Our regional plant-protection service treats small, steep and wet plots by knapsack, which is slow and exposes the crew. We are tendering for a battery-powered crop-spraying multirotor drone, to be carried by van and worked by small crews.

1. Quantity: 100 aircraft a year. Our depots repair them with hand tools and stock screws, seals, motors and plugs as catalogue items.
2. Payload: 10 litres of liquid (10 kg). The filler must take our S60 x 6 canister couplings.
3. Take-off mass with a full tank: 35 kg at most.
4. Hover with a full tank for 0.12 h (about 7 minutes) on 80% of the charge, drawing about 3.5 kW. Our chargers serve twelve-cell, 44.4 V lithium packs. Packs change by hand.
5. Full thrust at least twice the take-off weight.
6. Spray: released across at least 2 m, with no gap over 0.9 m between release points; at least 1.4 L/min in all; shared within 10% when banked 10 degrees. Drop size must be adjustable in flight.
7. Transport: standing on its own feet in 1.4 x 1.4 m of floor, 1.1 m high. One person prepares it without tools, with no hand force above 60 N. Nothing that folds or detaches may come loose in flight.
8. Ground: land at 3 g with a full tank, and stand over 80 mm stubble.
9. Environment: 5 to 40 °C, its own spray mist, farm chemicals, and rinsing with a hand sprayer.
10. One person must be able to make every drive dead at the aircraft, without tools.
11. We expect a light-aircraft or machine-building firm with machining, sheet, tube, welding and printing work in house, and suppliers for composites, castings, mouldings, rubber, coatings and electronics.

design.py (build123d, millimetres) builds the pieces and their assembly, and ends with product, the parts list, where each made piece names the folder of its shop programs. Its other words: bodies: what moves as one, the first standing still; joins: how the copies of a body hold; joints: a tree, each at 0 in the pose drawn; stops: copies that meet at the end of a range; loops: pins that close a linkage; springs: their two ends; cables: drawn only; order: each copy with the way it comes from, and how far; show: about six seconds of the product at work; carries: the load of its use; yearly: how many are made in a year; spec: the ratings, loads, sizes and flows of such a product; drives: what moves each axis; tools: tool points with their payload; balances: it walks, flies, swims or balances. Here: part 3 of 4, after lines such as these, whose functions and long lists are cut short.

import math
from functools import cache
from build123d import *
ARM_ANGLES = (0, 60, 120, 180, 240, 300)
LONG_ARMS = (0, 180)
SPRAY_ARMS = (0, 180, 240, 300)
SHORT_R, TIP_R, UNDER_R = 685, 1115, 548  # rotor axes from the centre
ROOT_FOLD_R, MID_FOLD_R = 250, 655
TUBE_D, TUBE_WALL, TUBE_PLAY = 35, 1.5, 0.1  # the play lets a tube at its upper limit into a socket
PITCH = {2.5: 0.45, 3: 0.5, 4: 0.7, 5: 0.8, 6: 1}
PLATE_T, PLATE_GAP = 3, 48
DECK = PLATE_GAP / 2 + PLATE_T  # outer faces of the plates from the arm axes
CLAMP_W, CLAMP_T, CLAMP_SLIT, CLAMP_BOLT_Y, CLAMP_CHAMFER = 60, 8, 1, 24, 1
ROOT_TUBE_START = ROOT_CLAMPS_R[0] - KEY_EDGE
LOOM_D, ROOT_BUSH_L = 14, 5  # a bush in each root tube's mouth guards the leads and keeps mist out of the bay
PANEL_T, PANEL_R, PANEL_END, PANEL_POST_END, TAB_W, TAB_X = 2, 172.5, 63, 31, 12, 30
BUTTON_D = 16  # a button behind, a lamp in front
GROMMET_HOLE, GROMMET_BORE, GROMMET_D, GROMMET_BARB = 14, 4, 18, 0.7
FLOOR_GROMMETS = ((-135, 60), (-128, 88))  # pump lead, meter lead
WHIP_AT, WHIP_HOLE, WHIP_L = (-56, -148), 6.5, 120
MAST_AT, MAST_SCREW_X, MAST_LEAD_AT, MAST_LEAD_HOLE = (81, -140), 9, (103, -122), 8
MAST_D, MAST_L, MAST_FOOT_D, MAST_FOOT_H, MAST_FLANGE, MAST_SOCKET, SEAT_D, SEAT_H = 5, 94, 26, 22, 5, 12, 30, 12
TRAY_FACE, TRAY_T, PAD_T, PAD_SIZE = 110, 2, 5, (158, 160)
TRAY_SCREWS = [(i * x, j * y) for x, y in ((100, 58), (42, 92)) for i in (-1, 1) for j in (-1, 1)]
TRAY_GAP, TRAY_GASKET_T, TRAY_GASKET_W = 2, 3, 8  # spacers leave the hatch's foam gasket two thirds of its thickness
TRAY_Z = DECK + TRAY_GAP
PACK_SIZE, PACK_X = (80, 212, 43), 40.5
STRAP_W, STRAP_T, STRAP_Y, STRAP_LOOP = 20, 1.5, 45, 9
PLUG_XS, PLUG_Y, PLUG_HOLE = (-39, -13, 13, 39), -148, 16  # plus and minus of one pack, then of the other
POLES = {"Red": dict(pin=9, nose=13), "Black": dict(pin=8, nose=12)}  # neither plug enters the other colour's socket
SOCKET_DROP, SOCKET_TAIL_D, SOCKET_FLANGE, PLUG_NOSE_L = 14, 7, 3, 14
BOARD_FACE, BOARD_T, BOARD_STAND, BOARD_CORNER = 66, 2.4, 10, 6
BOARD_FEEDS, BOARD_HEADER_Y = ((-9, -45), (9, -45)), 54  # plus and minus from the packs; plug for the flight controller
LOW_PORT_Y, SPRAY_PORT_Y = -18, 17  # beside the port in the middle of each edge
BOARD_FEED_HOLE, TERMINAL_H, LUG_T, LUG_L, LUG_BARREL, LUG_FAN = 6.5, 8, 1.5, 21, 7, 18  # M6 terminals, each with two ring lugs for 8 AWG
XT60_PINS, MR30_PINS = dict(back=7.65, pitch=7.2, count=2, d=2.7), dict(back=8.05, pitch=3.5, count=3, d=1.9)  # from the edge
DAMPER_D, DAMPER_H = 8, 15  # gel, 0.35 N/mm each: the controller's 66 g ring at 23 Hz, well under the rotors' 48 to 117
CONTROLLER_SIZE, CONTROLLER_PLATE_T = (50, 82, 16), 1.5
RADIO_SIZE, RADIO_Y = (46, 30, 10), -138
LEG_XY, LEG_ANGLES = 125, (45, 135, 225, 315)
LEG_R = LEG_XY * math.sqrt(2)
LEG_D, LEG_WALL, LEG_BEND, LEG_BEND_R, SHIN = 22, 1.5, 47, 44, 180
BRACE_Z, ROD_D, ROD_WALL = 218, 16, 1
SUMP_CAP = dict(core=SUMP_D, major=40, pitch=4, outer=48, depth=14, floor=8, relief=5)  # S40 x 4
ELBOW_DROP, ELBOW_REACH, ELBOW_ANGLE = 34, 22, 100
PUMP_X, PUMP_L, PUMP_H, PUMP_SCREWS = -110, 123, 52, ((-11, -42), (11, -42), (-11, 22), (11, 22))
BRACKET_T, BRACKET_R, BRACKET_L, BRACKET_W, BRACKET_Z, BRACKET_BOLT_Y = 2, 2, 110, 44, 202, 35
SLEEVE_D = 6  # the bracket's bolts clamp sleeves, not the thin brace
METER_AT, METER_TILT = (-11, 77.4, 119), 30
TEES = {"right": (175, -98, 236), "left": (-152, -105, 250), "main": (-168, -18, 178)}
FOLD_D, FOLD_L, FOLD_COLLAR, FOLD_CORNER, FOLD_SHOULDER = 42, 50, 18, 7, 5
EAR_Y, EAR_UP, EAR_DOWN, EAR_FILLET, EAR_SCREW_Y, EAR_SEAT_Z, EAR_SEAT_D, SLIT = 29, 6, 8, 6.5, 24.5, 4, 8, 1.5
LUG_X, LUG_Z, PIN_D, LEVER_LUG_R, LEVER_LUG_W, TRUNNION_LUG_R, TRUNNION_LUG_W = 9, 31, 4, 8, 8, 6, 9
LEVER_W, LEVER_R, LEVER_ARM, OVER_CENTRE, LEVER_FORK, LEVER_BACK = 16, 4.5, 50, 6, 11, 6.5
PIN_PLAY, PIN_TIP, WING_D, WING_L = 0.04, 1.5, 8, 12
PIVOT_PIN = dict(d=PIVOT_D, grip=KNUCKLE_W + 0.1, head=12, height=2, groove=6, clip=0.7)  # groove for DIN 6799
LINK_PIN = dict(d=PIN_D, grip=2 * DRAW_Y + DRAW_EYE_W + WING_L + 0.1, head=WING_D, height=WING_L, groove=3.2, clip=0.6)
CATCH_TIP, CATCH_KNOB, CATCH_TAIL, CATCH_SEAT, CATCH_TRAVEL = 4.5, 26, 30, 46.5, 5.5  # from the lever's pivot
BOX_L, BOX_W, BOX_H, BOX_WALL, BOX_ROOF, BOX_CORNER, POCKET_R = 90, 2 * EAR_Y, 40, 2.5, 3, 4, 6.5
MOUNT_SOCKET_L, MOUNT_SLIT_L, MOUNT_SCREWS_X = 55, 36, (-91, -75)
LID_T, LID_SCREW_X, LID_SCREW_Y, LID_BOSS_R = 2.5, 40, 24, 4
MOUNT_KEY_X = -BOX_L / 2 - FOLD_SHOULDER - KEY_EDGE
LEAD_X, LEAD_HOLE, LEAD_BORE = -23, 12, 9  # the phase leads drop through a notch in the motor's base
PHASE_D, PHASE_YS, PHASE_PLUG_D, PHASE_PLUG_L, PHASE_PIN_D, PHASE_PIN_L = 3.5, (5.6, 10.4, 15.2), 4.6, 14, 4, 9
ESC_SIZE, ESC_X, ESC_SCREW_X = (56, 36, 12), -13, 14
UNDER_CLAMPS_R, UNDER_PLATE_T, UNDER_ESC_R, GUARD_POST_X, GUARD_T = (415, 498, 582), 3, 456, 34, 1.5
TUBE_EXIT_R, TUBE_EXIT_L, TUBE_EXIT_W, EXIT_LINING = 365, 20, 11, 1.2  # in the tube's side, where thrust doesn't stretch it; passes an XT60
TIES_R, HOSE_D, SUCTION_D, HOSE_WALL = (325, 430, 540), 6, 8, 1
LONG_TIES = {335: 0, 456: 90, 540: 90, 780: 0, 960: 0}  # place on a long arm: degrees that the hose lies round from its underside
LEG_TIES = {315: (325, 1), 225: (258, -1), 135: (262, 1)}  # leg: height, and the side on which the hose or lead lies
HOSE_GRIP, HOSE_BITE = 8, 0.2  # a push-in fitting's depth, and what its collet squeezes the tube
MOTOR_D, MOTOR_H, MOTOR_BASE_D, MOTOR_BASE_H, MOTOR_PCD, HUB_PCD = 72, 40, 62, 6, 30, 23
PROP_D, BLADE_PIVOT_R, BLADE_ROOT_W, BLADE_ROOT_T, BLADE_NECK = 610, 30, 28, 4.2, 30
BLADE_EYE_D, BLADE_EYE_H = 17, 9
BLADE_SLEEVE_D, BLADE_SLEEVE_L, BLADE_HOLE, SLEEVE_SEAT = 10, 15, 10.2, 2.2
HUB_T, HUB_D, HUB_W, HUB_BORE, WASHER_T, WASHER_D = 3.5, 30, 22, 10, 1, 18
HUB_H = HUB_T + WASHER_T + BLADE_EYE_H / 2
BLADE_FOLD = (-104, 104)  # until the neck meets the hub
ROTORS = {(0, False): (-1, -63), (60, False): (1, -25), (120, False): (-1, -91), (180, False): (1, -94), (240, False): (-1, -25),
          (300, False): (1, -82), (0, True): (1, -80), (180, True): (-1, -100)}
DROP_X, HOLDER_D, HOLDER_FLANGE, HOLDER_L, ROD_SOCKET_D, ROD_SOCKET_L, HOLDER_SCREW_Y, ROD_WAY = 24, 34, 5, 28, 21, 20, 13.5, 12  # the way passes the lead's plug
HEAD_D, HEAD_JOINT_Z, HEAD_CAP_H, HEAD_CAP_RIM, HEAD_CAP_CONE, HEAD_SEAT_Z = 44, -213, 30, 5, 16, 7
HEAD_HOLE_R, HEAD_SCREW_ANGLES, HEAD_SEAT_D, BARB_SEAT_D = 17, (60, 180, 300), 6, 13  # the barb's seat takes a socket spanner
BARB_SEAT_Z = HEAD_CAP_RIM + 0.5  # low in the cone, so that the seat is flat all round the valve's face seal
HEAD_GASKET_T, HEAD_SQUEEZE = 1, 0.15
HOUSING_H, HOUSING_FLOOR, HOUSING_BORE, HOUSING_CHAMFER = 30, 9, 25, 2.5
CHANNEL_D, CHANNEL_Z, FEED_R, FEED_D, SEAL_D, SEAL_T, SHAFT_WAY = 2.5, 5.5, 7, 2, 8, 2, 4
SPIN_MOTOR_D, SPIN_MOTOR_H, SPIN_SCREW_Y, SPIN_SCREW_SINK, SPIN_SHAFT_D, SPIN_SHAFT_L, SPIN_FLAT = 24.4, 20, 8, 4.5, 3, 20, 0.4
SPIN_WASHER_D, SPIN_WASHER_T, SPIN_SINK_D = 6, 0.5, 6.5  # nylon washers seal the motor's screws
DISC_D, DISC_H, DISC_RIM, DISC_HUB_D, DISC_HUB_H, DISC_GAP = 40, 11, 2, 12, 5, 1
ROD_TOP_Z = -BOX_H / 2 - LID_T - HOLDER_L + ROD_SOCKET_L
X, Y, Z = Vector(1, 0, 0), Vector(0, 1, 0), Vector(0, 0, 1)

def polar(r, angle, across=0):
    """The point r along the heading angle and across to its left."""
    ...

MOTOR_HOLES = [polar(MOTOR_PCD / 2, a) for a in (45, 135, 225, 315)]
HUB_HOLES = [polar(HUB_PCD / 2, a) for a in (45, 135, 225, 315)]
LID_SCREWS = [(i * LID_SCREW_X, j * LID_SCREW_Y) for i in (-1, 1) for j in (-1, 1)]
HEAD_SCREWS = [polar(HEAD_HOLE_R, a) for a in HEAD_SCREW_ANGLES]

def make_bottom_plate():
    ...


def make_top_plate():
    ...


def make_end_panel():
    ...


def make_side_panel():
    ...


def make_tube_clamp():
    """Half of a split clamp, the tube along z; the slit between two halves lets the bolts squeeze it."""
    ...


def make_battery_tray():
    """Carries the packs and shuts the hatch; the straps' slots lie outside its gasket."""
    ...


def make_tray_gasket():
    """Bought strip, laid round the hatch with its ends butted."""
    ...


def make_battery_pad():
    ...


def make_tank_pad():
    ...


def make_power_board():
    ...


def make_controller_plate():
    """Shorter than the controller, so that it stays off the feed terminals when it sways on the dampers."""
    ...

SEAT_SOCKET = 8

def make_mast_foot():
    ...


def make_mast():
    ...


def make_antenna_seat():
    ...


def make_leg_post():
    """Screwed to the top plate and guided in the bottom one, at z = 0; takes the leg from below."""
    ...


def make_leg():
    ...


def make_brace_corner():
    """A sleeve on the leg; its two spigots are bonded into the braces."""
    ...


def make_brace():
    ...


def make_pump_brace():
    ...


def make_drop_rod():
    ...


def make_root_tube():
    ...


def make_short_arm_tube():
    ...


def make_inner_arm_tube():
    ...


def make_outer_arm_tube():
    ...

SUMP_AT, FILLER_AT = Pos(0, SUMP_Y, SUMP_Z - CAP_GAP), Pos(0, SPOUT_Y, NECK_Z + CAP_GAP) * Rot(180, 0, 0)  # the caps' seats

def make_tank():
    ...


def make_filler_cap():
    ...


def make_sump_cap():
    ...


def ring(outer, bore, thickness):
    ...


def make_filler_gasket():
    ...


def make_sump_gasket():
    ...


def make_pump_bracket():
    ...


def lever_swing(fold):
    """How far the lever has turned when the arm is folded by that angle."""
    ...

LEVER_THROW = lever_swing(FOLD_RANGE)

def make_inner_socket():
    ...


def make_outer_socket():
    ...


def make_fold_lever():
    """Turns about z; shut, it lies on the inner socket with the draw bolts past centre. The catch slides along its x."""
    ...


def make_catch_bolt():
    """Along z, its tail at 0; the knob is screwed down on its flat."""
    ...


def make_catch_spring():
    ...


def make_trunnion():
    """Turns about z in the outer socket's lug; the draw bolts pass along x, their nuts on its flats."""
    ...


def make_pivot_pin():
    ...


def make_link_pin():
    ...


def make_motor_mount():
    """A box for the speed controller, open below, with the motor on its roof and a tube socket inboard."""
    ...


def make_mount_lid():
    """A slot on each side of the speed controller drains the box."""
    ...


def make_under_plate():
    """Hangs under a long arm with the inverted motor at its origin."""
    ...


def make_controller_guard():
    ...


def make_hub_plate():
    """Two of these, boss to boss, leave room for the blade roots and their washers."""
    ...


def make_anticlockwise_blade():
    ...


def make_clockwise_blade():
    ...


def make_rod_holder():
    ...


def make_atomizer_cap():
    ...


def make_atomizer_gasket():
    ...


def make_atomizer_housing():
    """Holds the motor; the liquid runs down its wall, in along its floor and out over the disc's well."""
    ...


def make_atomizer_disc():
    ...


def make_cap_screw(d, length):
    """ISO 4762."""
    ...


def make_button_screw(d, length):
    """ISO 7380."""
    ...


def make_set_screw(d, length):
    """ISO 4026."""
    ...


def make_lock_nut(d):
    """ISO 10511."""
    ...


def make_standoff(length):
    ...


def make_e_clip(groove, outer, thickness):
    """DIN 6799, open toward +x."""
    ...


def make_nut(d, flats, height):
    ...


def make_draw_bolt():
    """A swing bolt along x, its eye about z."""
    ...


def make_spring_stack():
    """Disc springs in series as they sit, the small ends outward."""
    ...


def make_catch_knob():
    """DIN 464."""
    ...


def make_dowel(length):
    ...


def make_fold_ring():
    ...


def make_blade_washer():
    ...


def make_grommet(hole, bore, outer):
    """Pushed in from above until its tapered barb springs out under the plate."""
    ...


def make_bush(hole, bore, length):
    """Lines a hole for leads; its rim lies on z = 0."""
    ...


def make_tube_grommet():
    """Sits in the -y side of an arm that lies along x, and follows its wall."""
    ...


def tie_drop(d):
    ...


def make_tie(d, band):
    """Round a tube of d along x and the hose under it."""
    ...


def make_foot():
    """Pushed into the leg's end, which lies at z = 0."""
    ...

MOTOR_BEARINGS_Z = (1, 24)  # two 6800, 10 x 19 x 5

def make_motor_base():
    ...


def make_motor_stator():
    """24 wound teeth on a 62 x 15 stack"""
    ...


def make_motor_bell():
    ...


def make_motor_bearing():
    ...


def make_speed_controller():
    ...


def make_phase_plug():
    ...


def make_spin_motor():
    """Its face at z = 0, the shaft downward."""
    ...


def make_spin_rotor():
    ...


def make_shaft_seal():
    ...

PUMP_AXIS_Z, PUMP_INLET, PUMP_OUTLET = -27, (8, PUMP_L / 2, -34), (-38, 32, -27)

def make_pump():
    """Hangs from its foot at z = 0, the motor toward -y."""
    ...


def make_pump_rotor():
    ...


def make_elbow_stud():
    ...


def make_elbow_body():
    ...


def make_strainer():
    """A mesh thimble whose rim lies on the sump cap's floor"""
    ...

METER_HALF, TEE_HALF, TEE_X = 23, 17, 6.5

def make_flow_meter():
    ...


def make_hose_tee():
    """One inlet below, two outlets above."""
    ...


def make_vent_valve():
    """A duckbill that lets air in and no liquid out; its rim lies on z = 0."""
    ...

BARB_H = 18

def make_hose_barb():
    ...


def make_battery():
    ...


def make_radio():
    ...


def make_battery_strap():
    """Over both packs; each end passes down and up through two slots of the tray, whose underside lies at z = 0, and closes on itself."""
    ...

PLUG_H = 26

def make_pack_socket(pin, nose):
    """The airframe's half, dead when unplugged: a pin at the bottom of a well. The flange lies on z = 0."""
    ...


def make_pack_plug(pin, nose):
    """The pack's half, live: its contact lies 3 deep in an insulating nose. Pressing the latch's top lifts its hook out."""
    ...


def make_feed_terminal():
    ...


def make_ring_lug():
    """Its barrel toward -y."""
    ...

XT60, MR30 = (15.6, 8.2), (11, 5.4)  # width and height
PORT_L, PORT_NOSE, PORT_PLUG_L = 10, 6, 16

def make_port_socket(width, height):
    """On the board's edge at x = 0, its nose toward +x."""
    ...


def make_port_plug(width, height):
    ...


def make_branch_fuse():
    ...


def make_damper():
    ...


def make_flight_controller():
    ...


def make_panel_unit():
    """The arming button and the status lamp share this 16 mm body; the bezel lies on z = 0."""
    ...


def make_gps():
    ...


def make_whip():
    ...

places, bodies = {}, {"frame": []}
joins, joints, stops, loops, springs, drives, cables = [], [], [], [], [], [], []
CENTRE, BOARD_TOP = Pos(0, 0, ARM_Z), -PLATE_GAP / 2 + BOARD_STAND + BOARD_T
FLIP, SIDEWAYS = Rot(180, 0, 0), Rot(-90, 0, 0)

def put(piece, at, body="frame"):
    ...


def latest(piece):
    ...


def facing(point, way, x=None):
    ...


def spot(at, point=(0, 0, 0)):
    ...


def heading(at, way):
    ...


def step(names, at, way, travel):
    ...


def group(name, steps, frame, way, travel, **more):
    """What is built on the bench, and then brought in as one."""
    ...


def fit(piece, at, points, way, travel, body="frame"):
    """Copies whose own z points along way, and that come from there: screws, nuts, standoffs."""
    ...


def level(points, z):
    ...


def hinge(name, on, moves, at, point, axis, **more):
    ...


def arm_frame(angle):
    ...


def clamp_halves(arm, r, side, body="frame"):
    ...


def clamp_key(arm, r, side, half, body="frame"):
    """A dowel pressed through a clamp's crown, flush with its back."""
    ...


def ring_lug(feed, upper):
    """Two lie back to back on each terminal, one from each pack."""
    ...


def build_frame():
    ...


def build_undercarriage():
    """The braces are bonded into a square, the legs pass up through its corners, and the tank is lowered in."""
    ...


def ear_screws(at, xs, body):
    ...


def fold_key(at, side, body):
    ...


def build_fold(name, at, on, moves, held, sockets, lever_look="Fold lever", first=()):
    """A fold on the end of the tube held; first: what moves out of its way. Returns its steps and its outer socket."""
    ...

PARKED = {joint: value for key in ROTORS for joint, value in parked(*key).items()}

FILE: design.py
def build_motor(name, at, on, key, seat):
    """The motor on a wall of thickness seat; returns its steps, and those of its propeller."""
    sense, blades_heading = ROTORS[key]
    upright = Pos(at.position) * Rot(0, 0, blades_heading)
    spin = upright * FLIP if key[1] else upright
    motor = [put("Motor base", at, on), put("Motor stator", at, on), *(put("Motor bearing", at * Pos(0, 0, z), on) for z in MOTOR_BEARINGS_Z), put("Motor bell", spin, name)]
    hinge(name, on, name, upright, (0, 0, 0), sense * Z)
    drives.append({"joint": name, "by": [motor[1], motor[-1]], "rated": 1.4, "peak": 2.5, "speed": 33000})  # 37 N at 3500 rpm and 1 N m; 90 N at 5500 rpm and 2.4 N m
    hub = spin * Pos(0, 0, MOTOR_H)
    pivots = [(-BLADE_PIVOT_R, 0), (BLADE_PIVOT_R, 0)]
    # The sleeve is a little short, so the lock nut springs the hub plates' ends onto the washers and sets each blade's friction.
    under, over = (fit("Blade washer", hub, level(pivots, z), Z, 15, name) for z in (HUB_T, HUB_H + BLADE_EYE_H / 2))
    blades = []
    for k in (0, 1):
        root = upright * Rot(0, 0, 180 + 180 * k) * Pos(BLADE_PIVOT_R, 0, (-1 if key[1] else 1) * (MOTOR_H + HUB_H))
        body = f"{name} blade {k + 1}"
        blades.append(put("Anticlockwise blade" if sense > 0 else "Clockwise blade", root, body))
        hinge(body, name, body, root, (0, 0, 0), sense * Z, range=list(BLADE_FOLD), holds_by=[under["put"][k], blades[-1]])
    propeller = [{"put": [put("Hub plate", hub, name)]}, fit("Blade sleeve", hub, level(pivots, HUB_T - SLEEVE_SEAT), Z, 10, name), under, step(blades, hub, Z, 25), over, step(put("Hub plate", hub * Pos(0, 0, 2 * HUB_H) * FLIP, name), hub, Z, 15),
                 fit("Button screw M5x25", hub, level(pivots, 0), -Z, 30, name), fit("Lock nut M5", hub, level(pivots, 2 * HUB_H), Z, 12, name)]
    return ([step(motor, at, Z, 15), fit("Button screw M4x8", at, level(MOTOR_HOLES, -seat), -Z, 45, on)],
            [*group(f"{name} propeller", propeller, hub, Z, 20), fit("Cap screw M3x25", hub, level(HUB_HOLES, 2 * HUB_H), Z, 30, name)])


def build_atomizer(name, at, on, pale):
    """at: the rod's axis at the height of the arm's."""
    cap_at = at * Pos(0, 0, HEAD_JOINT_Z)
    low = cap_at * Pos(0, 0, HEAD_SQUEEZE - HEAD_GASKET_T - HOUSING_H)
    face, disc_at = low * Pos(0, 0, HOUSING_FLOOR), low * Pos(0, 0, -DISC_GAP - DISC_H)
    look, screws = "Pale atomizer" if pale else "Atomizer", [(0, y) for y in (-SPIN_SCREW_Y, SPIN_SCREW_Y)]
    housing, seal, cap = put(f"{look} housing", low, on), put("Shaft seal", face * Pos(0, 0, -SEAL_T), on), put(f"{look} cap", cap_at, on)
    motor = [put("Atomizer motor", face, on), put("Atomizer rotor", face, name)]
    drop = put("Drop rod", at * facing((0, 0, ROD_TOP_Z), X, -Z), on)
    holder = put("Rod holder", at * Pos(0, 0, -BOX_H / 2 - LID_T) * FLIP, on)
    bush = put("Lead bush", cap_at * Pos(0, 0, HEAD_CAP_H - ROD_SOCKET_L), on)
    joins.extend([[seal, housing, "press"], [bush, cap, "press"], [drop, cap, "glue"], [drop, holder, "glue"]])
    hinge(name, on, name, face, (0, 0, 0), Z)
    drives.append({"joint": name, "by": motor, "rated": 0.02, "peak": 0.04, "speed": 84000})
    return [{"put": [housing]}, step(seal, at, Z, 30), step(motor, at, Z, 45), fit("Sealing washer", low, level(screws, SPIN_SCREW_SINK), -Z, 8, on),
            fit("Cap screw M2.5x8", low, level(screws, SPIN_SCREW_SINK - SPIN_WASHER_T), -Z, 25, on),
            fit("Set screw M3x4", low, [(HEAD_D / 2, 0, CHANNEL_Z)], X, 8, on), step(put("Atomizer disc", disc_at, name), at, -Z, 15),
            fit("Set screw M3x4", disc_at, [(SPIN_SHAFT_D / 2 - SPIN_FLAT + 4, 0, DISC_HUB_H / 2)], X, 25, name),
            fit("Set screw M3x4", disc_at, [(-SPIN_SHAFT_D / 2 - 4, 0, DISC_HUB_H / 2)], -X, 25, name),
            step(put("Atomizer gasket", cap_at * Pos(0, 0, HEAD_SQUEEZE / 2 - HEAD_GASKET_T), on), at, Z, 10), step(cap, at, Z, 10),
            fit("Cap screw M3x16", cap_at, level(HEAD_SCREWS, HEAD_SEAT_Z), Z, 40, on), step(put("Hose barb", cap_at * Pos(HEAD_HOLE_R, 0, BARB_SEAT_Z), on), at, Z, 30),
            step(bush, at, Z, 35), step(drop, at, Z, 25), step(holder, at, Z, 25)]


def build_controller(at, on):
    """A speed controller with the motor's three plugs in its end."""
    esc, plugs = put("Speed controller", at, on), fit("Phase plug", at, [(ESC_SIZE[0] / 2, y, ESC_SIZE[2] / 2) for y in PHASE_YS], X, 12, on)
    joins.extend([plug, esc, "press"] for plug in plugs["put"])
    return [step(esc, at, Z, 20), *(plugs | {"put": [plug]} for plug in plugs["put"])]


def build_mount(angle, at, on, held):
    mount = put("Motor mount", at, on)
    joins.append([mount, held, "clamp"])
    motor, propeller = build_motor(f"rotor {angle}", at * Pos(0, 0, BOX_H / 2), on, (angle, False), BOX_ROOF)
    inside, outside = -BOX_H / 2, -BOX_H / 2 - LID_T
    lid = [{"put": [put("Mount lid", at * Pos(0, 0, outside), on)]}]
    if angle in SPRAY_ARMS:
        lid += [*group(f"atomizer {angle}", build_atomizer(f"disc {angle}", at * Pos(DROP_X, 0, 0), on, angle == 0), at, -Z, 10),
                fit("Button screw M3x6", at, [(DROP_X, y, inside) for y in (-HOLDER_SCREW_Y, HOLDER_SCREW_Y)], Z, 20, on), fit("Lead bush", at, [(DROP_X, 0, inside)], Z, 15, on)]
        joins.append([latest("Lead bush"), latest("Rod holder"), "press"])
    lid += [*build_controller(at * Pos(ESC_X, 0, inside), on), fit("Button screw M3x6", at, [(ESC_X + x, 0, outside) for x in (-ESC_SCREW_X, ESC_SCREW_X)], -Z, 10, on)]
    bush = fit("Short bush", at, [(LEAD_X, 0, BOX_H / 2 - BOX_ROOF)], -Z, 40, on)
    joins.append([latest("Short bush"), mount, "press"])
    steps = [{"put": [mount]}, ear_screws(at, MOUNT_SCREWS_X, on), bush, *motor, *group(f"lid {angle}", lid, at, -Z, 20), fit("Button screw M3x8", at, level(LID_SCREWS, outside), -Z, 12, on)]
    return [*group(f"mount {angle}", steps, at, X, MOUNT_SOCKET_L + 5), fit("Button screw M4x14", at, [(MOUNT_KEY_X, -EAR_Y, 0)], -Y, 20, on)], propeller


def build_under_mount(angle, arm, on, held):
    top, under = -PLATE_GAP / 2, -PLATE_GAP / 2 - UNDER_PLATE_T
    motor, propeller = build_motor(f"low rotor {angle}", arm * Pos(UNDER_R, 0, under) * FLIP, on, (angle, True), UNDER_PLATE_T)
    posts = [(UNDER_ESC_R + x, 0) for x in (-GUARD_POST_X, GUARD_POST_X)]
    guard_z = under - ESC_SIZE[2] - GUARD_T
    plate = [{"put": [put("Under plate", arm * Pos(UNDER_R, 0, under), on)]}, *motor, *build_controller(arm * Pos(UNDER_ESC_R, 0, under) * FLIP, on),
             fit("Standoff M3x12", arm, level(posts, under), -Z, 20, on),
             fit("Button screw M3x8", arm, level([*posts, *((UNDER_ESC_R + x, 0) for x in (-ESC_SCREW_X, ESC_SCREW_X))], top), Z, 12, on),
             step(put("Controller guard", arm * Pos(UNDER_ESC_R, 0, guard_z), on), arm, -Z, 35), fit("Button screw M3x6", arm, level(posts, guard_z), -Z, 35, on)]
    lower, upper = ([clamp_halves(arm, r, side, on) for r in UNDER_CLAMPS_R] for side in (-1, 1))
    joins.extend([held, half, "clamp"] for half in lower + upper)
    bolts = [(r, y) for r in UNDER_CLAMPS_R for y in (-CLAMP_BOLT_Y, CLAMP_BOLT_Y)]
    return [step(put("Tube grommet", arm * Pos(TUBE_EXIT_R, 0, 0), on), arm, -Y, 10), step(upper, arm, Z, 25), step(clamp_key(arm, UNDER_CLAMPS_R[-1], 1, upper[-1], on), arm, Z, 12),
            step(lower, arm, -Z, 25), *group(f"under mount {angle}", plate, arm, -Z, 20),
            fit("Cap screw M4x60", arm, level(bolts, -top), Z, 65, on), fit("Lock nut M4", arm, level(bolts, under), -Z, 12, on)], propeller


def long_tie(angle, r):
    """The body that carries a long arm's tie, and the tie's place."""
    return f"{'outer ' * (r > MID_FOLD_R)}arm {angle}", arm_frame(angle) * Pos(r, 0, 0) * Rot(LONG_TIES[r], 0, 0)


def leg_tie(angle):
    z, side = LEG_TIES[angle]
    return Rot(0, 0, angle) * facing((LEG_R, 0, z), -side * Y, -side * Z)


def build_arm(angle, root_tube):
    arm, body, long = arm_frame(angle), f"arm {angle}", angle in LONG_ARMS
    # The craft folds on its feet: with the blades parked, all arms swing clockwise round the frame, each behind its neighbour.
    root, ahead = arm * Pos(ROOT_FOLD_R, 0, 0) * SIDEWAYS, f"fold {(angle - 60) % 360}"
    steps, socket = build_fold(f"fold {angle}", root, "frame", body, root_tube, ("Inner socket", "Outer socket"), first=PARKED | {f"{ahead} catch": CATCH_TRAVEL, f"{ahead} lever": lever_swing(60)})
    held = put("Inner arm tube" if long else "Short arm tube", arm * Pos(ROOT_FOLD_R + FOLD_SHOULDER, 0, 0), body)
    joins.append([socket, held, "clamp"])
    steps += [step(held, arm, X, FOLD_L), fold_key(root, 1, body)]
    propellers, ties, tubes = [], [], {body: held}
    if long:
        under, propellers = build_under_mount(angle, arm, body, held)
        middle, outer = arm * Pos(MID_FOLD_R, 0, 0) * FLIP, f"outer arm {angle}"
        fold, socket = build_fold(f"mid fold {angle}", middle, body, outer, held, ("Mid inner socket", "Bright outer socket"), "Red fold lever" if angle else "Fold lever")
        body = outer
        held = tubes[body] = put("Outer arm tube", arm * Pos(MID_FOLD_R + FOLD_SHOULDER, 0, 0), body)
        joins.append([socket, held, "clamp"])
        steps += [*under, *fold, step(held, arm, X, FOLD_L), fold_key(middle, 1, body)]
        ties = [(put("Black hose tie", at, on), on) for on, at in (long_tie(angle, r) for r in LONG_TIES)]
    elif angle in SPRAY_ARMS:
        ties = [(put("Hose tie", arm * Pos(r, 0, 0), body), body) for r in TIES_R]
    mount, propeller = build_mount(angle, arm * Pos(TIP_R if long else SHORT_R, 0, 0), body, held)
    if ties:
        joins.extend([tie, tubes[on], "tie"] for tie, on in ties)
        mount.append({"put": [tie for tie, _ in ties], "in_place": "tied"})
    return steps + mount, propellers + propeller


def build_deck():
    gasket = put("Tray gasket", CENTRE * Pos(0, 0, DECK))
    tray, foam = put("Battery tray", CENTRE * Pos(0, 0, TRAY_Z)), put("Battery pad", CENTRE * Pos(0, 0, TRAY_Z + TRAY_T))
    packs = [put("Battery", CENTRE * Pos(x, 0, TRAY_Z + TRAY_T + PAD_T)) for x in (-PACK_X, PACK_X)]
    straps = [put("Battery strap", CENTRE * Pos(0, y, TRAY_Z)) for y in (-STRAP_Y, STRAP_Y)]
    plugs = [put("Red pack plug" if k % 2 == 0 else "Black pack plug", CENTRE * Pos(x, PLUG_Y, DECK + SOCKET_FLANGE)) for k, x in enumerate(PLUG_XS)]
    low = DECK + MAST_FOOT_H - MAST_SOCKET
    mast, seat = put("Mast", CENTRE * Pos(*MAST_AT, low)), put("Antenna seat", CENTRE * Pos(*MAST_AT, low + MAST_L - SEAT_SOCKET))
    gps = put("Satellite receiver", CENTRE * Pos(*MAST_AT, low + MAST_L - SEAT_SOCKET + SEAT_H))
    # The straps close by hook and loop, the plugs' latches open by hand, and the receiver sits on foam tape
    joins.extend([[gasket, "Top plate-1", "glue"], [foam, tray, "glue"], *([s, p, "tie"] for s in straps for p in packs), *([p, p.replace("plug", "socket"), "snap"] for p in plugs),
                  [mast, "Mast foot-1", "glue"], [seat, mast, "glue"], [gps, seat, "glue"]])
    return [step(gasket, CENTRE, Z, 10), fit("Tray spacer", CENTRE, level(TRAY_SCREWS, DECK), Z, 10), step(tray, CENTRE, Z, 40),
            fit("Button screw M3x8", CENTRE, level(TRAY_SCREWS, TRAY_Z + TRAY_T), Z, 15), step(foam, CENTRE, Z, 30), step(packs, CENTRE, Z, 60),
            {"put": straps, "in_place": "threaded"}, step(plugs, CENTRE, Z, 60), step(mast, CENTRE, Z, 50), step(seat, CENTRE, Z, 15), step(gps, CENTRE, Z, 10)]


METER = Pos(*METER_AT) * Rot(0, 0, ELBOW_ANGLE) * Rot(0, -METER_TILT, 0)
TEE_PLACES = {"right": Pos(*TEES["right"]), "left": Pos(*TEES["left"]) * Rot(0, 0, 90), "main": facing(TEES["main"], -Y, Z)}


PUMP_AT = Pos(PUMP_X, 0, BRACKET_Z)
ELBOW_AT = SUMP_AT * Pos(0, 0, -SUMP_CAP["floor"] - ELBOW_DROP) * Rot(0, 0, ELBOW_ANGLE)


def hose(d, start, corners, end, leads):
    """From one push-in socket to another: (frame, mouth, direction of the flow) each; leads: from each mouth to the first corner."""
    (a, out), (b, into) = ((Vector(spot(at, mouth)), Vector(heading(at, flow))) for at, mouth, flow in (start, end))
    with BuildPart() as piece:
        with BuildLine() as path:
            points = [a - out * (HOSE_GRIP - 0.5), a + out * leads[0], *map(Vector, corners), *([b - into * leads[1]] if leads[1] else []), b + into * (HOSE_GRIP - 0.5)]
            here = points[0]
            for before, corner, after in zip(points, points[1:], points[2:]):
                u, v = (corner - before).normalized(), (after - corner).normalized()
                tangent = 3 * d * math.tan(math.radians(u.get_angle(v)) / 2)
                Line(here, corner - u * tangent)
                TangentArc(corner - u * tangent, here := corner + v * tangent, tangent=u)
            Line(here, points[-1])
        with BuildSketch(Plane(a - out * (HOSE_GRIP - 0.5), z_dir=out)):
            Circle(d / 2)
            Circle(d / 2 - HOSE_WALL, mode=Mode.SUBTRACT)
        sweep(path=path.line)
    return piece.part


def tee_inlet(key):
    return TEE_PLACES[key], (0, 0, -TEE_HALF), Z


def tee_outlet(key, side):
    return TEE_PLACES[key], (side * TEE_X, 0, TEE_HALF), Z


def make_sump_hose():
    return hose(SUCTION_D, (ELBOW_AT, (ELBOW_REACH, 0, 0), X), [], (METER, (-METER_HALF, 0, 0), X), (8, 5))


def make_suction_hose():
    return hose(SUCTION_D, (METER, (METER_HALF, 0, 0), X), [], (PUMP_AT, PUMP_INLET, -Y), (38, 66))


def make_pressure_hose():
    return hose(HOSE_D, (PUMP_AT, PUMP_OUTLET, -X), [], tee_inlet("main"), (20, 8))


def make_left_hose():
    return hose(HOSE_D, tee_outlet("main", 1), [], tee_inlet("left"), (40, 36))


def make_right_hose():
    return hose(HOSE_D, tee_outlet("main", -1), [(-90, -90, 160), (0, -90, 160), (80, -96, 190)], tee_inlet("right"), (42, 26))


def build_fittings():
    world = Location()
    meter = put("Flow meter", METER)
    right, left, main = (put("Hose tee", at) for at in TEE_PLACES.values())
    steps = [step(meter, world, -Z, 130), step(right, world, X, 60), step([left, main], world, -X, 60)]
    for piece, ends in (("Sump hose", ("Elbow body-1", meter)), ("Suction hose", (meter, "Pump-1")), ("Pressure hose", ("Pump-1", main)), ("Left hose", (main, left)), ("Right hose", (main, right))):
        name = put(piece, world)
        joins.extend([name, end, "clamp"] for end in ends)  # each fitting holds its tube by a toothed collet and lets go by a push ring
        steps.append({"put": [name], "in_place": "threaded"})
    ties = [put("Leg tie", leg_tie(angle)) for angle in LEG_TIES]
    joins.extend([tie, f"Leg-{LEG_ANGLES.index(angle) + 1}", "tie"] for tie, angle in zip(ties, LEG_TIES))
    return [*steps, {"put": ties, "in_place": "tied"}]


# ================================================================ leads and hoses
# 44.4 V (two fused 12S packs in parallel, charged as a pair), 82 A in hover and 295 A for seconds; each pack gives half, by its own 200 A plugs and 8 AWG leads,
# to the 350 A terminals of the power board, which is laid out for the whole peak. The stop: disarming by radio; with both red plugs pulled every drive is dead.
#   Eight rotor motors, 36 A peak each: 50 A fuse on the board, XT60, two 12 AWG leads through the arm, 60 A speed controller, three plugged 14 AWG phase leads; throttle from the flight controller's rail.
#   Four atomizer motors, 0.8 A each, and the pump, 1.5 A, all with their own drivers: fuse on the board, MR30 with plus, minus and pulse width.
# 5 V, 1 A from the board's converter: flight controller, and through it the satellite receiver, radio link, flow meter, arming button and status lamp.
# In the tubes beside the fold they lie in loose turns, which give each lead 40 mm or more for each fold
BLACK, RED, GREY, HOSE = "black rubber", "#c0281e plastic", "grey plastic", "#e6dcbe plastic"
POWER_D, PACK_LEAD_D = 4.5, 6.5
LANES = {"plus": (2.3, 0.9), "minus": (-2.3, 0.9), "spray": (0, 4.6), "signal": (-3.6, 4.2), "low plus": (2.3, -3.7), "low minus": (-2.3, -3.7), "low signal": (5, -1.4)}  # places in the tubes
SLACK_R, SLACK_RAMP, SLACK_POINTS = 9, 5 / 8, 8  # the leads' loose turns: radius, part of a turn in which they open out, points to a turn
SLACK = {"root": (ROOT_TUBE_START + ROOT_BUSH_L, ROOT_FOLD_R - FOLD_SHOULDER, 2), "inner": (ROOT_FOLD_R + FOLD_SHOULDER, TUBE_EXIT_R - 25, 1.25),
         "outer": (MID_FOLD_R + 40, TIP_R - 75, 4.5), "short": (ROOT_FOLD_R + 40, SHORT_R - 75, 4)}  # tube: from, to, turns
RAIL_Z = BOARD_TOP + DAMPER_H + CONTROLLER_PLATE_T + CONTROLLER_SIZE[2] / 2

def way(body, at, *points):
    """Points of a cable in the frame at; a point with six numbers has its direction too."""
    return [[body, spot(at, p[:3]), heading(at, p[3:]) if len(p) > 3 else None] for p in points]


def in_air(*points):
    return way("frame", Location(), *points)


def lay(d, finish, *parts):
    through = [p for part in parts for p in part]
    for before, here, after in zip(through, through[1:], through[2:]):
        a, b, c = Vector(before[1]), Vector(here[1]), Vector(after[1])
        here[2] = here[2] or [round(v, 4) for v in ((b - a).normalized() + (c - b).normalized()).normalized()]
    cables.append({"d": d, "finish": finish, "through": through})


def loose_turns(body, arm, lane, start, end, turns):
    """A lead wound along a tube; it leaves its lane gently and comes back to it."""
    def point(turn):
        y, z = polar(SLACK_R * math.sin(math.pi / 2 * min(turn / SLACK_RAMP, (turns - turn) / SLACK_RAMP, 1)) ** 2, 360 * turn)
        return Vector(start + (end - start) * turn / turns, LANES[lane][0] + y, LANES[lane][1] + z)

    stations = [k / SLACK_POINTS for k in range(round(turns * SLACK_POINTS) + 1)]
    return way(body, arm, *[(*point(t), *(point(t + 0.01) - point(t - 0.01))) for t in stations])


def through_arm(angle, lane, low=False):
    """From the root tube's mouth through the folds, to the motor mount or to the exit for the low rotor."""
    arm, (y, z) = arm_frame(angle), LANES[lane]
    run = lambda body, *radii: way(body, arm, *[(r, y, z, 1, 0, 0) for r in radii])
    wound = lambda body, tube: loose_turns(body, arm, lane, *SLACK[tube])
    if angle not in LONG_ARMS:
        return run("frame", ROOT_TUBE_START + 2, ROOT_FOLD_R - 40) + wound(f"arm {angle}", "short")
    points = wound("frame", "root") + wound(f"arm {angle}", "inner")
    return points if low else points + run(f"arm {angle}", MID_FOLD_R - 40) + wound(f"outer arm {angle}", "outer")


def at_mount(angle, *points):
    long = angle in LONG_ARMS
    return way(f"outer arm {angle}" if long else f"arm {angle}", arm_frame(angle) * Pos(TIP_R if long else SHORT_R, 0, 0), *points)


def from_port(angle, across, size):
    return way("frame", arm_frame(angle), (BOARD_FACE + PORT_PLUG_L, across, BOARD_TOP + size[1] / 2, 1, 0, 0))


def from_rail(angle, pin):
    """From the flight controller's output rail round to an arm."""
    side = 1 if angle in (0, 60, 300) else -1
    turn = (side * (angle - 270)) % 360
    x, r, z = side * (2 + 3 * pin), 72 - 3 * pin, RAIL_Z + 4
    arc = [(*polar(r, 270 + side * a), z) for a in range(35, turn - 14, 25)]
    return way("frame", CENTRE, (x, 3 - CONTROLLER_SIZE[1] / 2, RAIL_Z, 0, -1, 0), *arc) + way("frame", arm_frame(angle), (88, -side * 7, 9))


def lay_arm_leads(angle):
    esc_top, arm, body = -BOX_H / 2 + ESC_SIZE[2], arm_frame(angle), f"arm {angle}"
    pin, poles = {300: 0, 240: 0, 0: 1, 180: 1, 60: 3, 120: 3}[angle], {"plus": XT60_PINS["pitch"] / 2, "minus": -XT60_PINS["pitch"] / 2}
    for lane, y in poles.items():
        lay(POWER_D, BLACK, from_port(angle, y, XT60), through_arm(angle, lane), at_mount(angle, (-48, y, 1, 1, 0, 0), (-30, y, esc_top, 1, 0, -1.2)))
    lay(2, GREY, from_rail(angle, pin), through_arm(angle, "signal"), at_mount(angle, (-45, -6, 4), (-28, -10, esc_top, 1, 0, -2)))
    plug_x, plug_z, bend = ESC_X + ESC_SIZE[0] / 2 + PHASE_PLUG_L, esc_top - ESC_SIZE[2] / 2, 3 * PHASE_D
    for y, (dx, dy) in zip(PHASE_YS, (polar(2.1, a) for a in (270, 30, 150))):  # the loop lets the lid down far enough to unplug them
        lay(PHASE_D, BLACK, at_mount(angle, (plug_x, y, plug_z, 1, 0, 0), (plug_x + bend, y, plug_z + bend, 0, 0, 1), (plug_x, y, plug_z + 2 * bend, -1, 0, 0), (LEAD_X + dx + 13, dy + 1, 3, -1, -0.2, 0),
                                     (LEAD_X + dx, dy, BOX_H / 2 - BOX_ROOF - 1, 0, 0, 1), (LEAD_X + dx, dy, BOX_H / 2 + 8.5, 0, 0, 1)))
    if angle in SPRAY_ARMS:
        motor_top = HEAD_JOINT_Z + HEAD_SQUEEZE - HEAD_GASKET_T - HOUSING_H + HOUSING_FLOOR + SPIN_MOTOR_H
        lay(4, BLACK, from_port(angle, SPRAY_PORT_Y, MR30), through_arm(angle, "spray"),
            at_mount(angle, (-48, 0, 6), (-20, -7, 1), (8, -3, 0, 1, 0.2, 0), (DROP_X, 0, 2 - BOX_H / 2, 0, 0, -1), (DROP_X, 0, motor_top, 0, 0, -1)))
    if angle in LONG_ARMS:
        esc_end, esc_z = UNDER_ESC_R - ESC_SIZE[0] / 2, -PLATE_GAP / 2 - UNDER_PLATE_T - ESC_SIZE[2] / 2
        for d, finish, start, lane, x, y in ((POWER_D, BLACK, from_port(angle, poles["minus"] + LOW_PORT_Y, XT60), "low minus", -4.5, -7), (POWER_D, BLACK, from_port(angle, poles["plus"] + LOW_PORT_Y, XT60), "low plus", 1.2, -12),
                                             (2, GREY, from_rail(angle, 2), "low signal", 6, -16)):
            lay(d, finish, start, through_arm(angle, lane, True),
                way(body, arm, (TUBE_EXIT_R + x, TUBE_WALL / 2 - TUBE_D / 2, 0, 0.5, -1, 0), (TUBE_EXIT_R + x + 11, -30, -13, 0.5, 0, -1), (398 + x, y - 8, esc_z - 2), (esc_end, y, esc_z, 1, 0, 0)))
        for k, y in enumerate(PHASE_YS, -1):
            lay(PHASE_D, BLACK, way(body, arm, (esc_end + ESC_SIZE[0] + PHASE_PLUG_L, -y, esc_z, 1, 0, 0), (UNDER_R + LEAD_X - 4, -k * PHASE_D, esc_z + 3, 1, 0, 0), (UNDER_R + LEAD_X + 5, -k * PHASE_D, esc_z + 3, 1, 0, 0)))


def through_leg_tie(angle, upward=True):
    return way("frame", leg_tie(angle), (0, 0, -tie_drop(LEG_D), -LEG_TIES[angle][1] * (1 if upward else -1), 0, 0))


def lay_centre_leads():
    frame = lambda *points: way("frame", CENTRE, *points)
    half_w, half_l = CONTROLLER_SIZE[0] / 2, CONTROLLER_SIZE[1] / 2
    for k, x in enumerate(PLUG_XS):
        lay(PACK_LEAD_D, BLACK, frame((x, PLUG_Y, DECK + SOCKET_FLANGE + PLUG_H, 0, 0, 1), (x, PLUG_Y + 20, 76, 0, 1, 0), (x, -PACK_SIZE[1] / 2, 69, 0, 1, -0.6)))
        side, outer = math.copysign(1, x), k in (0, 3)  # the middle two cross
        lay(PACK_LEAD_D, (RED, BLACK)[k % 2], frame((x - side * 2, PLUG_Y + 3, DECK - SOCKET_DROP - 4, -side * (0.7 if outer else 0.2), 1, 0), (side * 18, -114, 4) if outer else (0, -106, 6 - 6 * side)),
            way("frame", ring_lug(BOARD_FEEDS[k % 2], x < 0), (0, -LUG_L, LUG_BARREL / 2, 0, 1, 0)))
    lay(3, GREY, frame((0, half_l, RAIL_Z, 0, 1, 0), (0, BOARD_HEADER_Y, RAIL_Z - 13, 0, 0, -1), (0, BOARD_HEADER_Y, BOARD_TOP, 0, 0, -1)))  # 5 V, pack volts, pump and disc pulses
    lay(2, GREY, frame((0, -half_l + 3, RAIL_Z - 2, 0, -1, 0), (0, -80, 0), (8, -100, -16), (10, RADIO_Y + RADIO_SIZE[1] / 2, -19, 0, -1, 0)))
    lay(2, BLACK, frame((-RADIO_SIZE[0] / 2, RADIO_Y - 4, -19, -1, 0, 0), (-40, -146, -12), (WHIP_AT[0] + 6, WHIP_AT[1] - 1, -11), (*WHIP_AT, -20, -0.3, 0, -1)))
    for side in (-1, 1):  # arming button behind, status lamp in front
        lay(2, GREY, frame((-5, side * (half_l - 3 * (side < 0)), RAIL_Z - 2, 0, side, 0), (-4, side * 80, 12), (-7, side * 116, 0), (0, side * (PANEL_R + PANEL_T - 20), 0, 0, side, 0)))
    spiral = [(MAST_AT[0] + x, MAST_AT[1] + y, 62 + 13 * k) for k in range(5) for x, y in [polar(9, 20 + 100 * k)]]
    lay(3, BLACK, frame((half_w, -15, RAIL_Z, 1, 0, 0), (62, -32, 8), (91, -68, 4), (105, -98, 4), (*MAST_LEAD_AT, 20, 0, 0, 1), (*MAST_LEAD_AT, 32, 0, 0, 1), *spiral,
                          (MAST_AT[0] - 20, MAST_AT[1] + 4, 126), (MAST_AT[0] - 21, MAST_AT[1] + 4, DECK + MAST_FOOT_H - MAST_SOCKET + MAST_L - SEAT_SOCKET + SEAT_H, 0, 0, 1)))
    hole = FLOOR_GROMMETS[0]
    lay(4, BLACK, from_port(120, SPRAY_PORT_Y, MR30), frame((-72, 72, -8), (-104, 68, -2), (-126, 62, -4), (*hole, -DECK + 5, 0, 0, -1), (*hole, -DECK - 6, 0, 0, -1)),
        in_air((-143, 35, 335), (-143, -50, 305), (-139, -100, 288)), through_leg_tie(225, False),
        in_air((-141, -104, 232), (-143, -78, 200), (-148, -58, 181), (PUMP_X - 22, -48, BRACKET_Z + PUMP_AXIS_Z, 1, 0, 0)))
    hole = FLOOR_GROMMETS[1]
    lay(3.5, BLACK, way("frame", METER, (0, 0, 16, 0, 0, 1)), in_air((-30, 85, 160), (-100, 97, 192), (-137, 100, 207), (-140, 108, 235)), through_leg_tie(135), in_air((-136, 106, 330)),
        frame((*hole, -DECK - 6, 0, 0, 1), (*hole, -DECK + 6, 0, 0, 1), (-108, 74, 6), (-62, 40, RAIL_Z - 2), (-half_w, 15, RAIL_Z, 1, 0, 0)))


def lay_hoses():
    outlet = lambda tee, side: way("frame", TEE_PLACES[tee], (side * TEE_X, 0, TEE_HALF - HOSE_GRIP, 0, 0, 1), (side * TEE_X, 0, TEE_HALF + 4, 0, 0, 1))
    barb, under, beside = (DROP_X + HEAD_HOLE_R, 0, HEAD_JOINT_Z + BARB_SEAT_Z + BARB_H, 0, 0, -1), -tie_drop(TUBE_D), (CLAMP_W + HOSE_D) / 2 + 0.5
    to_head = lambda angle: at_mount(angle, (-108, 0, -26), (-20, 8, -36), (18, 15, -62), (32, 12, -120), barb)
    for tee, side, long, short, rise in (("right", 1, 0, 300, through_leg_tie(315) + in_air((152, -98, 350))), ("left", -1, 180, 240, in_air((-168, -72, 330)))):
        arm, inner, outer = arm_frame(long), f"arm {long}", f"outer arm {long}"
        ties = [way(*long_tie(long, r), (0, 0, under, 1, 0, 0)) for r in LONG_TIES]
        clamps = [way(inner, arm, (r, beside, 0, 1, 0, 0)) for r in UNDER_CLAMPS_R]
        lay(HOSE_D, "clear", outlet(tee, -side), rise, way("frame", arm, (215, -side * 18, -44)), way(inner, arm, (292, 0, -36)), ties[0], way(inner, arm, (376, 20, -17)),
            clamps[0], ties[1], clamps[1], ties[2], clamps[2], way(inner, arm, (MID_FOLD_R - 30, 38, 14)), way(outer, arm, (MID_FOLD_R + 35, 38, 14), (MID_FOLD_R + 82, 23, -13)), ties[3], ties[4], to_head(long))
        lay(HOSE_D, HOSE, outlet(tee, side), in_air((side * 174, -128, 325)), way("frame", arm_frame(short), (215, side * 42, -42)),
            way(f"arm {short}", arm_frame(short), (295, side * 20, -27), *[(r, 0, under, 1, 0, 0) for r in TIES_R]), to_head(short))


order, propellers = build_frame() + build_undercarriage(), []
for number, arm_angle in enumerate(ARM_ANGLES, 1):
    arm_steps, propeller_steps = build_arm(arm_angle, f"Root tube-{number}")
    order += arm_steps
    propellers += propeller_steps
    lay_arm_leads(arm_angle)
order += build_fittings() + build_deck() + propellers
lay_centre_leads()
lay_hoses()


def copies(piece, shape):
    return [at * shape for at in places[piece]]


if __name__ == "__main__":
    assembly = Compound(children=[
        *copies("Bottom plate", make_bottom_plate()),  # Bottom plate
        *copies("Top plate", make_top_plate()),  # Top plate
        *copies("End panel", make_end_panel()),  # End panel
        *copies("Side panel", make_side_panel()),  # Side panel
        *copies("Tube clamp", make_tube_clamp()),  # Tube clamp
        *copies("Battery tray", make_battery_tray()),  # Battery tray
        *copies("Battery pad", make_battery_pad()),  # Battery pad
        *copies("Tank pad", make_tank_pad()),  # Tank pad
        *copies("Tray gasket", make_tray_gasket()),  # Tray gasket
        *copies("Power board", make_power_board()),  # Power board
        *copies("Controller plate", make_controller_plate()),  # Controller plate
        *copies("Mast foot", make_mast_foot()),  # Mast foot
        *copies("Mast", make_mast()),  # Mast
        *copies("Antenna seat", make_antenna_seat()),  # Antenna seat
        *copies("Leg post", make_leg_post()),  # Leg post
        *copies("Leg", make_leg()),  # Leg
        *copies("Brace corner", make_brace_corner()),  # Brace corner
        *copies("Brace", make_brace()),  # Brace
        *copies("Pump brace", make_pump_brace()),  # Pump brace
        *copies("Tank", make_tank()),  # Tank
        *copies("Filler cap", make_filler_cap()),  # Filler cap
        *copies("Sump cap", make_sump_cap()),  # Sump cap
        *copies("Filler gasket", make_filler_gasket()),  # Filler gasket
        *copies("Sump gasket", make_sump_gasket()),  # Sump gasket
        *copies("Pump bracket", make_pump_bracket()),  # Pump bracket
        *copies("Root tube", make_root_tube()),  # Root tube
        *copies("Short arm tube", make_short_arm_tube()),  # Short arm tube
        *copies("Inner arm tube", make_inner_arm_tube()),  # Inner arm tube
        *copies("Outer arm tube", make_outer_arm_tube()),  # Outer arm tube
        *copies("Inner socket", make_inner_socket()),  # Inner socket
        *copies("Outer socket", make_outer_socket()),  # Outer socket
        *copies("Mid inner socket", make_inner_socket()),  # Mid inner socket
        *copies("Bright outer socket", make_outer_socket()),  # Bright outer socket
        *copies("Fold lever", make_fold_lever()),  # Fold lever
        *copies("Red fold lever", make_fold_lever()),  # Red fold lever
        *copies("Catch bolt", make_catch_bolt()),  # Catch bolt
        *copies("Catch spring", make_catch_spring()),  # Catch spring
        *copies("Trunnion", make_trunnion()),  # Trunnion
        *copies("Pivot pin", make_pivot_pin()),  # Pivot pin
        *copies("Link pin", make_link_pin()),  # Link pin
        *copies("Motor mount", make_motor_mount()),  # Motor mount
        *copies("Mount lid", make_mount_lid()),  # Mount lid
        *copies("Under plate", make_under_plate()),  # Under plate
        *copies("Controller guard", make_controller_guard()),  # Controller guard
        *copies("Hub plate", make_hub_plate()),  # Hub plate
        *copies("Anticlockwise blade", make_anticlockwise_blade()),  # Anticlockwise blade
        *copies("Clockwise blade", make_clockwise_blade()),  # Clockwise blade
        *copies("Rod holder", make_rod_holder()),  # Rod holder
        *copies("Drop rod", make_drop_rod()),  # Drop rod
        *copies("Atomizer cap", make_atomizer_cap()),  # Atomizer cap
        *copies("Pale atomizer cap", make_atomizer_cap()),  # Pale atomizer cap
        *copies("Atomizer gasket", make_atomizer_gasket()),  # Atomizer gasket
        *copies("Atomizer housing", make_atomizer_housing()),  # Atomizer housing
        *copies("Pale atomizer housing", make_atomizer_housing()),  # Pale atomizer housing
        *copies("Atomizer disc", make_atomizer_disc()),  # Atomizer disc
        *copies("Motor base", make_motor_base()),  # Motor base
        *copies("Motor stator", make_motor_stator()),  # Motor stator
        *copies("Motor bearing", make_motor_bearing()),  # Motor bearing
        *copies("Motor bell", make_motor_bell()),  # Motor bell
        *copies("Speed controller", make_speed_controller()),  # Speed controller
        *copies("Phase plug", make_phase_plug()),  # Phase plug
        *copies("Atomizer motor", make_spin_motor()),  # Atomizer motor
        *copies("Atomizer rotor", make_spin_rotor()),  # Atomizer rotor
        *copies("Shaft seal", make_shaft_seal()),  # Shaft seal
        *copies("Pump", make_pump()),  # Pump
        *copies("Pump rotor", make_pump_rotor()),  # Pump rotor
        *copies("Elbow stud", make_elbow_stud()),  # Elbow stud
        *copies("Elbow body", make_elbow_body()),  # Elbow body
        *copies("Strainer", make_strainer()),  # Strainer
        *copies("Flow meter", make_flow_meter()),  # Flow meter
        *copies("Hose tee", make_hose_tee()),  # Hose tee
        *copies("Sump hose", make_sump_hose()),  # Sump hose
        *copies("Suction hose", make_suction_hose()),  # Suction hose
        *copies("Pressure hose", make_pressure_hose()),  # Pressure hose
        *copies("Left hose", make_left_hose()),  # Left hose
        *copies("Right hose", make_right_hose()),  # Right hose
        *copies("Hose barb", make_hose_barb()),  # Hose barb
        *copies("Hose tie", make_tie(TUBE_D, 1.2)),  # Hose tie
        *copies("Black hose tie", make_tie(TUBE_D, 1.2)),  # Black hose tie
        *copies("Leg tie", make_tie(LEG_D, 0.9)),  # Leg tie
        *copies("Foot", make_foot()),  # Foot
        *copies("Battery", make_battery()),  # Battery
        *copies("Battery strap", make_battery_strap()),  # Battery strap
        *copies("Red pack socket", make_pack_socket(**POLES["Red"])),  # Red pack socket
        *copies("Black pack socket", make_pack_socket(**POLES["Black"])),  # Black pack socket
        *copies("Red pack plug", make_pack_plug(**POLES["Red"])),  # Red pack plug
        *copies("Black pack plug", make_pack_plug(**POLES["Black"])),  # Black pack plug
        *copies("XT60 socket", make_port_socket(*XT60)),  # XT60 socket
        *copies("XT60 plug", make_port_plug(*XT60)),  # XT60 plug
        *copies("MR30 socket", make_port_socket(*MR30)),  # MR30 socket
        *copies("MR30 plug", make_port_plug(*MR30)),  # MR30 plug
        *copies("Branch fuse", make_branch_fuse()),  # Branch fuse
        *copies("Damper", make_damper()),  # Damper
        *copies("Flight controller", make_flight_controller()),  # Flight controller
        *copies("Radio link", make_radio()),  # Radio link
        *copies("Satellite receiver", make_gps()),  # Satellite receiver
        *copies("Whip antenna", make_whip()),  # Whip antenna
        *copies("Antenna nut", make_nut(WHIP_HOLE, 9, 2.5)),  # Antenna nut
        *copies("Arming button", make_panel_unit()),  # Arming button
        *copies("Status lamp", make_panel_unit()),  # Status lamp
        *copies("Panel nut", make_nut(BUTTON_D, 19, 2.5)),  # Panel nut
        *copies("Grommet", make_grommet(GROMMET_HOLE, GROMMET_BORE, GROMMET_D)),  # Grommet
        *copies("Small grommet", make_grommet(MAST_LEAD_HOLE, 3, 11)),  # Small grommet
        *copies("Tube grommet", make_tube_grommet()),  # Tube grommet
        *copies("Lead bush", make_bush(ROD_WAY, 4.2, 10)),  # Lead bush
        *copies("Short bush", make_bush(LEAD_HOLE, LEAD_BORE, BOX_ROOF)),  # Short bush
        *copies("Root bush", make_bush(TUBE_D - 2 * TUBE_WALL, LOOM_D, ROOT_BUSH_L)),  # Root bush
        *copies("Socket nut", make_nut(PLUG_HOLE, 19, 2.5)),  # Socket nut
        *copies("Draw bolt", make_draw_bolt()),  # Draw bolt
        *copies("Thin nut M4", make_nut(4, 7, 2)),  # Thin nut M4
        *copies("Disc spring stack", make_spring_stack()),  # Disc spring stack
        *copies("Wing sleeve", ring(WING_D, PIN_D + 0.2, WING_L)),  # Wing sleeve
        *copies("Catch knob", make_catch_knob()),  # Catch knob
        *copies("Vent valve", make_vent_valve()),  # Vent valve
        *copies("Feed terminal", make_feed_terminal()),  # Feed terminal
        *copies("Ring lug", make_ring_lug()),  # Ring lug
        *copies("Brace sleeve", ring(SLEEVE_D, 4.2, ROD_D)),  # Brace sleeve
        *copies("Blade sleeve", ring(BLADE_SLEEVE_D, 5.1, BLADE_SLEEVE_L)),  # Blade sleeve
        *copies("Sealing washer", ring(SPIN_WASHER_D, 2.7, SPIN_WASHER_T)),  # Sealing washer
        *copies("Fold O-ring", make_fold_ring()),  # Fold O-ring
        *copies("Blade washer", make_blade_washer()),  # Blade washer
        *copies("Dowel 4x8", make_dowel(8)),  # Dowel 4x8
        *copies("Dowel 4x16", make_dowel(LEVER_W)),  # Dowel 4x16
        *copies("E-clip 6", make_e_clip(PIVOT_PIN["groove"], 12, PIVOT_PIN["clip"])),  # E-clip 6
        *copies("E-clip 3.2", make_e_clip(LINK_PIN["groove"], 7, LINK_PIN["clip"])),  # E-clip 3.2
        *copies("Standoff M3x10", make_standoff(10)),  # Standoff M3x10
        *copies("Standoff M3x12", make_standoff(12)),  # Standoff M3x12
        *copies("Tray spacer", ring(6, 3.2, TRAY_GAP)),  # Tray spacer
        *copies("Cap screw M2.5x8", make_cap_screw(2.5, 8)),  # Cap screw M2.5x8
        *copies("Cap screw M3x16", make_cap_screw(3, 16)),  # Cap screw M3x16
        *copies("Cap screw M3x25", make_cap_screw(3, 25)),  # Cap screw M3x25
        *copies("Cap screw M4x12", make_cap_screw(4, 12)),  # Cap screw M4x12
        *copies("Cap screw M4x25", make_cap_screw(4, 25)),  # Cap screw M4x25
        *copies("Cap screw M4x35", make_cap_screw(4, 35)),  # Cap screw M4x35
        *copies("Cap screw M4x60", make_cap_screw(4, 60)),  # Cap screw M4x60
        *copies("Button screw M3x6", make_button_screw(3, 6)),  # Button screw M3x6
        *copies("Button screw M3x8", make_button_screw(3, 8)),  # Button screw M3x8
        *copies("Button screw M4x6", make_button_screw(4, 6)),  # Button screw M4x6
        *copies("Button screw M4x8", make_button_screw(4, 8)),  # Button screw M4x8
        *copies("Button screw M4x14", make_button_screw(4, 14)),  # Button screw M4x14
        *copies("Button screw M5x10", make_button_screw(5, 10)),  # Button screw M5x10
        *copies("Button screw M5x25", make_button_screw(5, 25)),  # Button screw M5x25
        *copies("Button screw M6x10", make_button_screw(6, 10)),  # Button screw M6x10
        *copies("Set screw M3x4", make_set_screw(3, 4)),  # Set screw M3x4
        *copies("Lock nut M4", make_lock_nut(4)),  # Lock nut M4
        *copies("Lock nut M5", make_lock_nut(5)),  # Lock nut M5
    ])


def made(folder, material, finish, **more):
    return {"folder": folder, "material": material, "finish": finish, **more}


def bought(name, material, finish, grams, *threads, **more):
    return {"bought": name, "material": material, "finish": finish, "grams": grams, **({"threads": list(threads)} if threads else {}), **more}


def thread(d, start, end, male=False, pitch=None):
    return {"male": male, "d": d, "pitch": pitch or PITCH[d], "from": list(start), "to": list(end)}


def tapped(d, points, z0, z1):
    return [thread(d, (x, y, z0), (x, y, z1)) for x, y in points]


def standoff(length):
    return bought(f"aluminium hexagon standoff M3x{length}, female both ends", "aluminium", "black anodised", round(0.05 * length, 1), *tapped(3, [(0, 0)], 0, length))


ALLOY, HARD_ALLOY, PIN_STEEL = "aluminium 6061-T6", "aluminium 7075-T6", "alloy steel 42CrMo4"
DARK, CARBON = "black anodised", "#35343a anodised"
MOTOR = "brushless outrunner motor 6215, 170 KV, 12S, 30 A continuous, 50 A 2000 W peak"
SPIN_MOTOR = "brushless motor 2420 with built-in driver, 48 V 36 W, 14000 rpm, shaft 3"
PUMP = "diaphragm pump with brushless motor and driver, 12S to 14S 60 W, 5 L/min, 3.5 bar, IP67"
ELBOW = "long push-in elbow G1/4, 8 mm tube, 10 bar"
SOCKET_THREAD = thread(PLUG_HOLE, (0, 0, 0), (0, 0, -SOCKET_DROP), True, 1)
ROTOR_JOINTS = [d["joint"] for d in drives if "rotor" in d["joint"]]
DISC_JOINTS = [d["joint"] for d in drives if "disc" in d["joint"]]
FOLDS = [*(f"fold {a}" for a in ARM_ANGLES), *(f"mid fold {a}" for a in LONG_ARMS)]
SHUT, THROWN = ({f"{fold} lever": turn for fold in FOLDS} for turn in (0, LEVER_THROW))
CAUGHT, FREED = ({f"{fold} catch": travel for fold in FOLDS} for travel in (0, CATCH_TRAVEL))

product = {
    "name": "Crop-spraying multirotor, six arms and eight rotors",
    "yearly": 100,
    "pieces": {
        "Bottom plate": made("bottom_plate", HARD_ALLOY, CARBON),
        "Top plate": made("top_plate", HARD_ALLOY, CARBON),
        "End panel": made("end_panel", ALLOY, CARBON),
        "Side panel": made("side_panel", ALLOY, CARBON),
        "Tube clamp": made("tube_clamp", ALLOY, DARK),
        "Battery tray": made("battery_tray", "aluminium 5052-H32", CARBON),
        "Battery pad": made("battery_pad", "foam", "black rubber"),
        "Tank pad": made("tank_pad", "foam", "black rubber"),
        "Tray gasket": bought("self-adhesive closed-cell foam strip 8 x 3, cut to length", "foam", "black rubber", 2),
        "Power board": made("power_board", "FR4", "green"),
        "Controller plate": made("controller_plate", ALLOY, CARBON),
        "Mast foot": made("mast_foot", ALLOY, DARK),
        "Mast": made("mast", HARD_ALLOY, "clear anodised"),
        "Antenna seat": made("antenna_seat", ALLOY, DARK),
        "Leg post": made("leg_post", ALLOY, DARK),
        "Leg": made("leg", ALLOY, CARBON),
        "Brace corner": made("brace_corner", "PA12", "dark grey plastic"),
        "Brace": made("brace", ALLOY, CARBON),
        "Pump brace": made("pump_brace", ALLOY, CARBON),
        "Tank": made("tank", "HDPE", "#ece6d2 plastic"),
        "Filler cap": made("filler_cap", "HDPE", "#f1eee4 plastic"),
        "Sump cap": made("sump_cap", "acetal (POM)", "#e6dcc3 plastic"),
        "Filler gasket": made("filler_gasket", "foam", "black rubber"),
        "Sump gasket": made("sump_gasket", "rubber EPDM", "black rubber"),
        "Pump bracket": made("pump_bracket", "aluminium 5052-H32", "grey anodised"),
        "Root tube": made("root_tube", ALLOY, CARBON),
        "Short arm tube": made("short_arm_tube", ALLOY, CARBON),
        "Inner arm tube": made("inner_arm_tube", ALLOY, CARBON),
        "Outer arm tube": made("outer_arm_tube", ALLOY, CARBON),
        "Inner socket": made("inner_socket", HARD_ALLOY, "#55545c anodised"),
        "Outer socket": made("outer_socket", HARD_ALLOY, "#55545c anodised"),
        "Mid inner socket": made("inner_socket", HARD_ALLOY, "#c9c9cf anodised"),
        "Bright outer socket": made("outer_socket", HARD_ALLOY, "#c9c9cf anodised"),
        "Fold lever": made("fold_lever", ALLOY, DARK),
        "Red fold lever": made("fold_lever", ALLOY, "#c0392f anodised"),
        "Catch bolt": made("catch_bolt", "stainless steel 303", "stainless steel"),
        "Catch spring": made("catch_spring", "stainless steel 304", "stainless steel"),
        "Trunnion": made("trunnion", "stainless steel 303", "stainless steel"),
        "Pivot pin": made("pivot_pin", PIN_STEEL, "nickel"),
        "Link pin": made("link_pin", PIN_STEEL, "nickel"),
        "Motor mount": made("motor_mount", ALLOY, "#85828a anodised"),
        "Mount lid": made("mount_lid", ALLOY, "#85828a anodised"),
        "Under plate": made("under_plate", ALLOY, CARBON),
        "Controller guard": made("controller_guard", ALLOY, CARBON),
        "Hub plate": made("hub_plate", HARD_ALLOY, DARK),
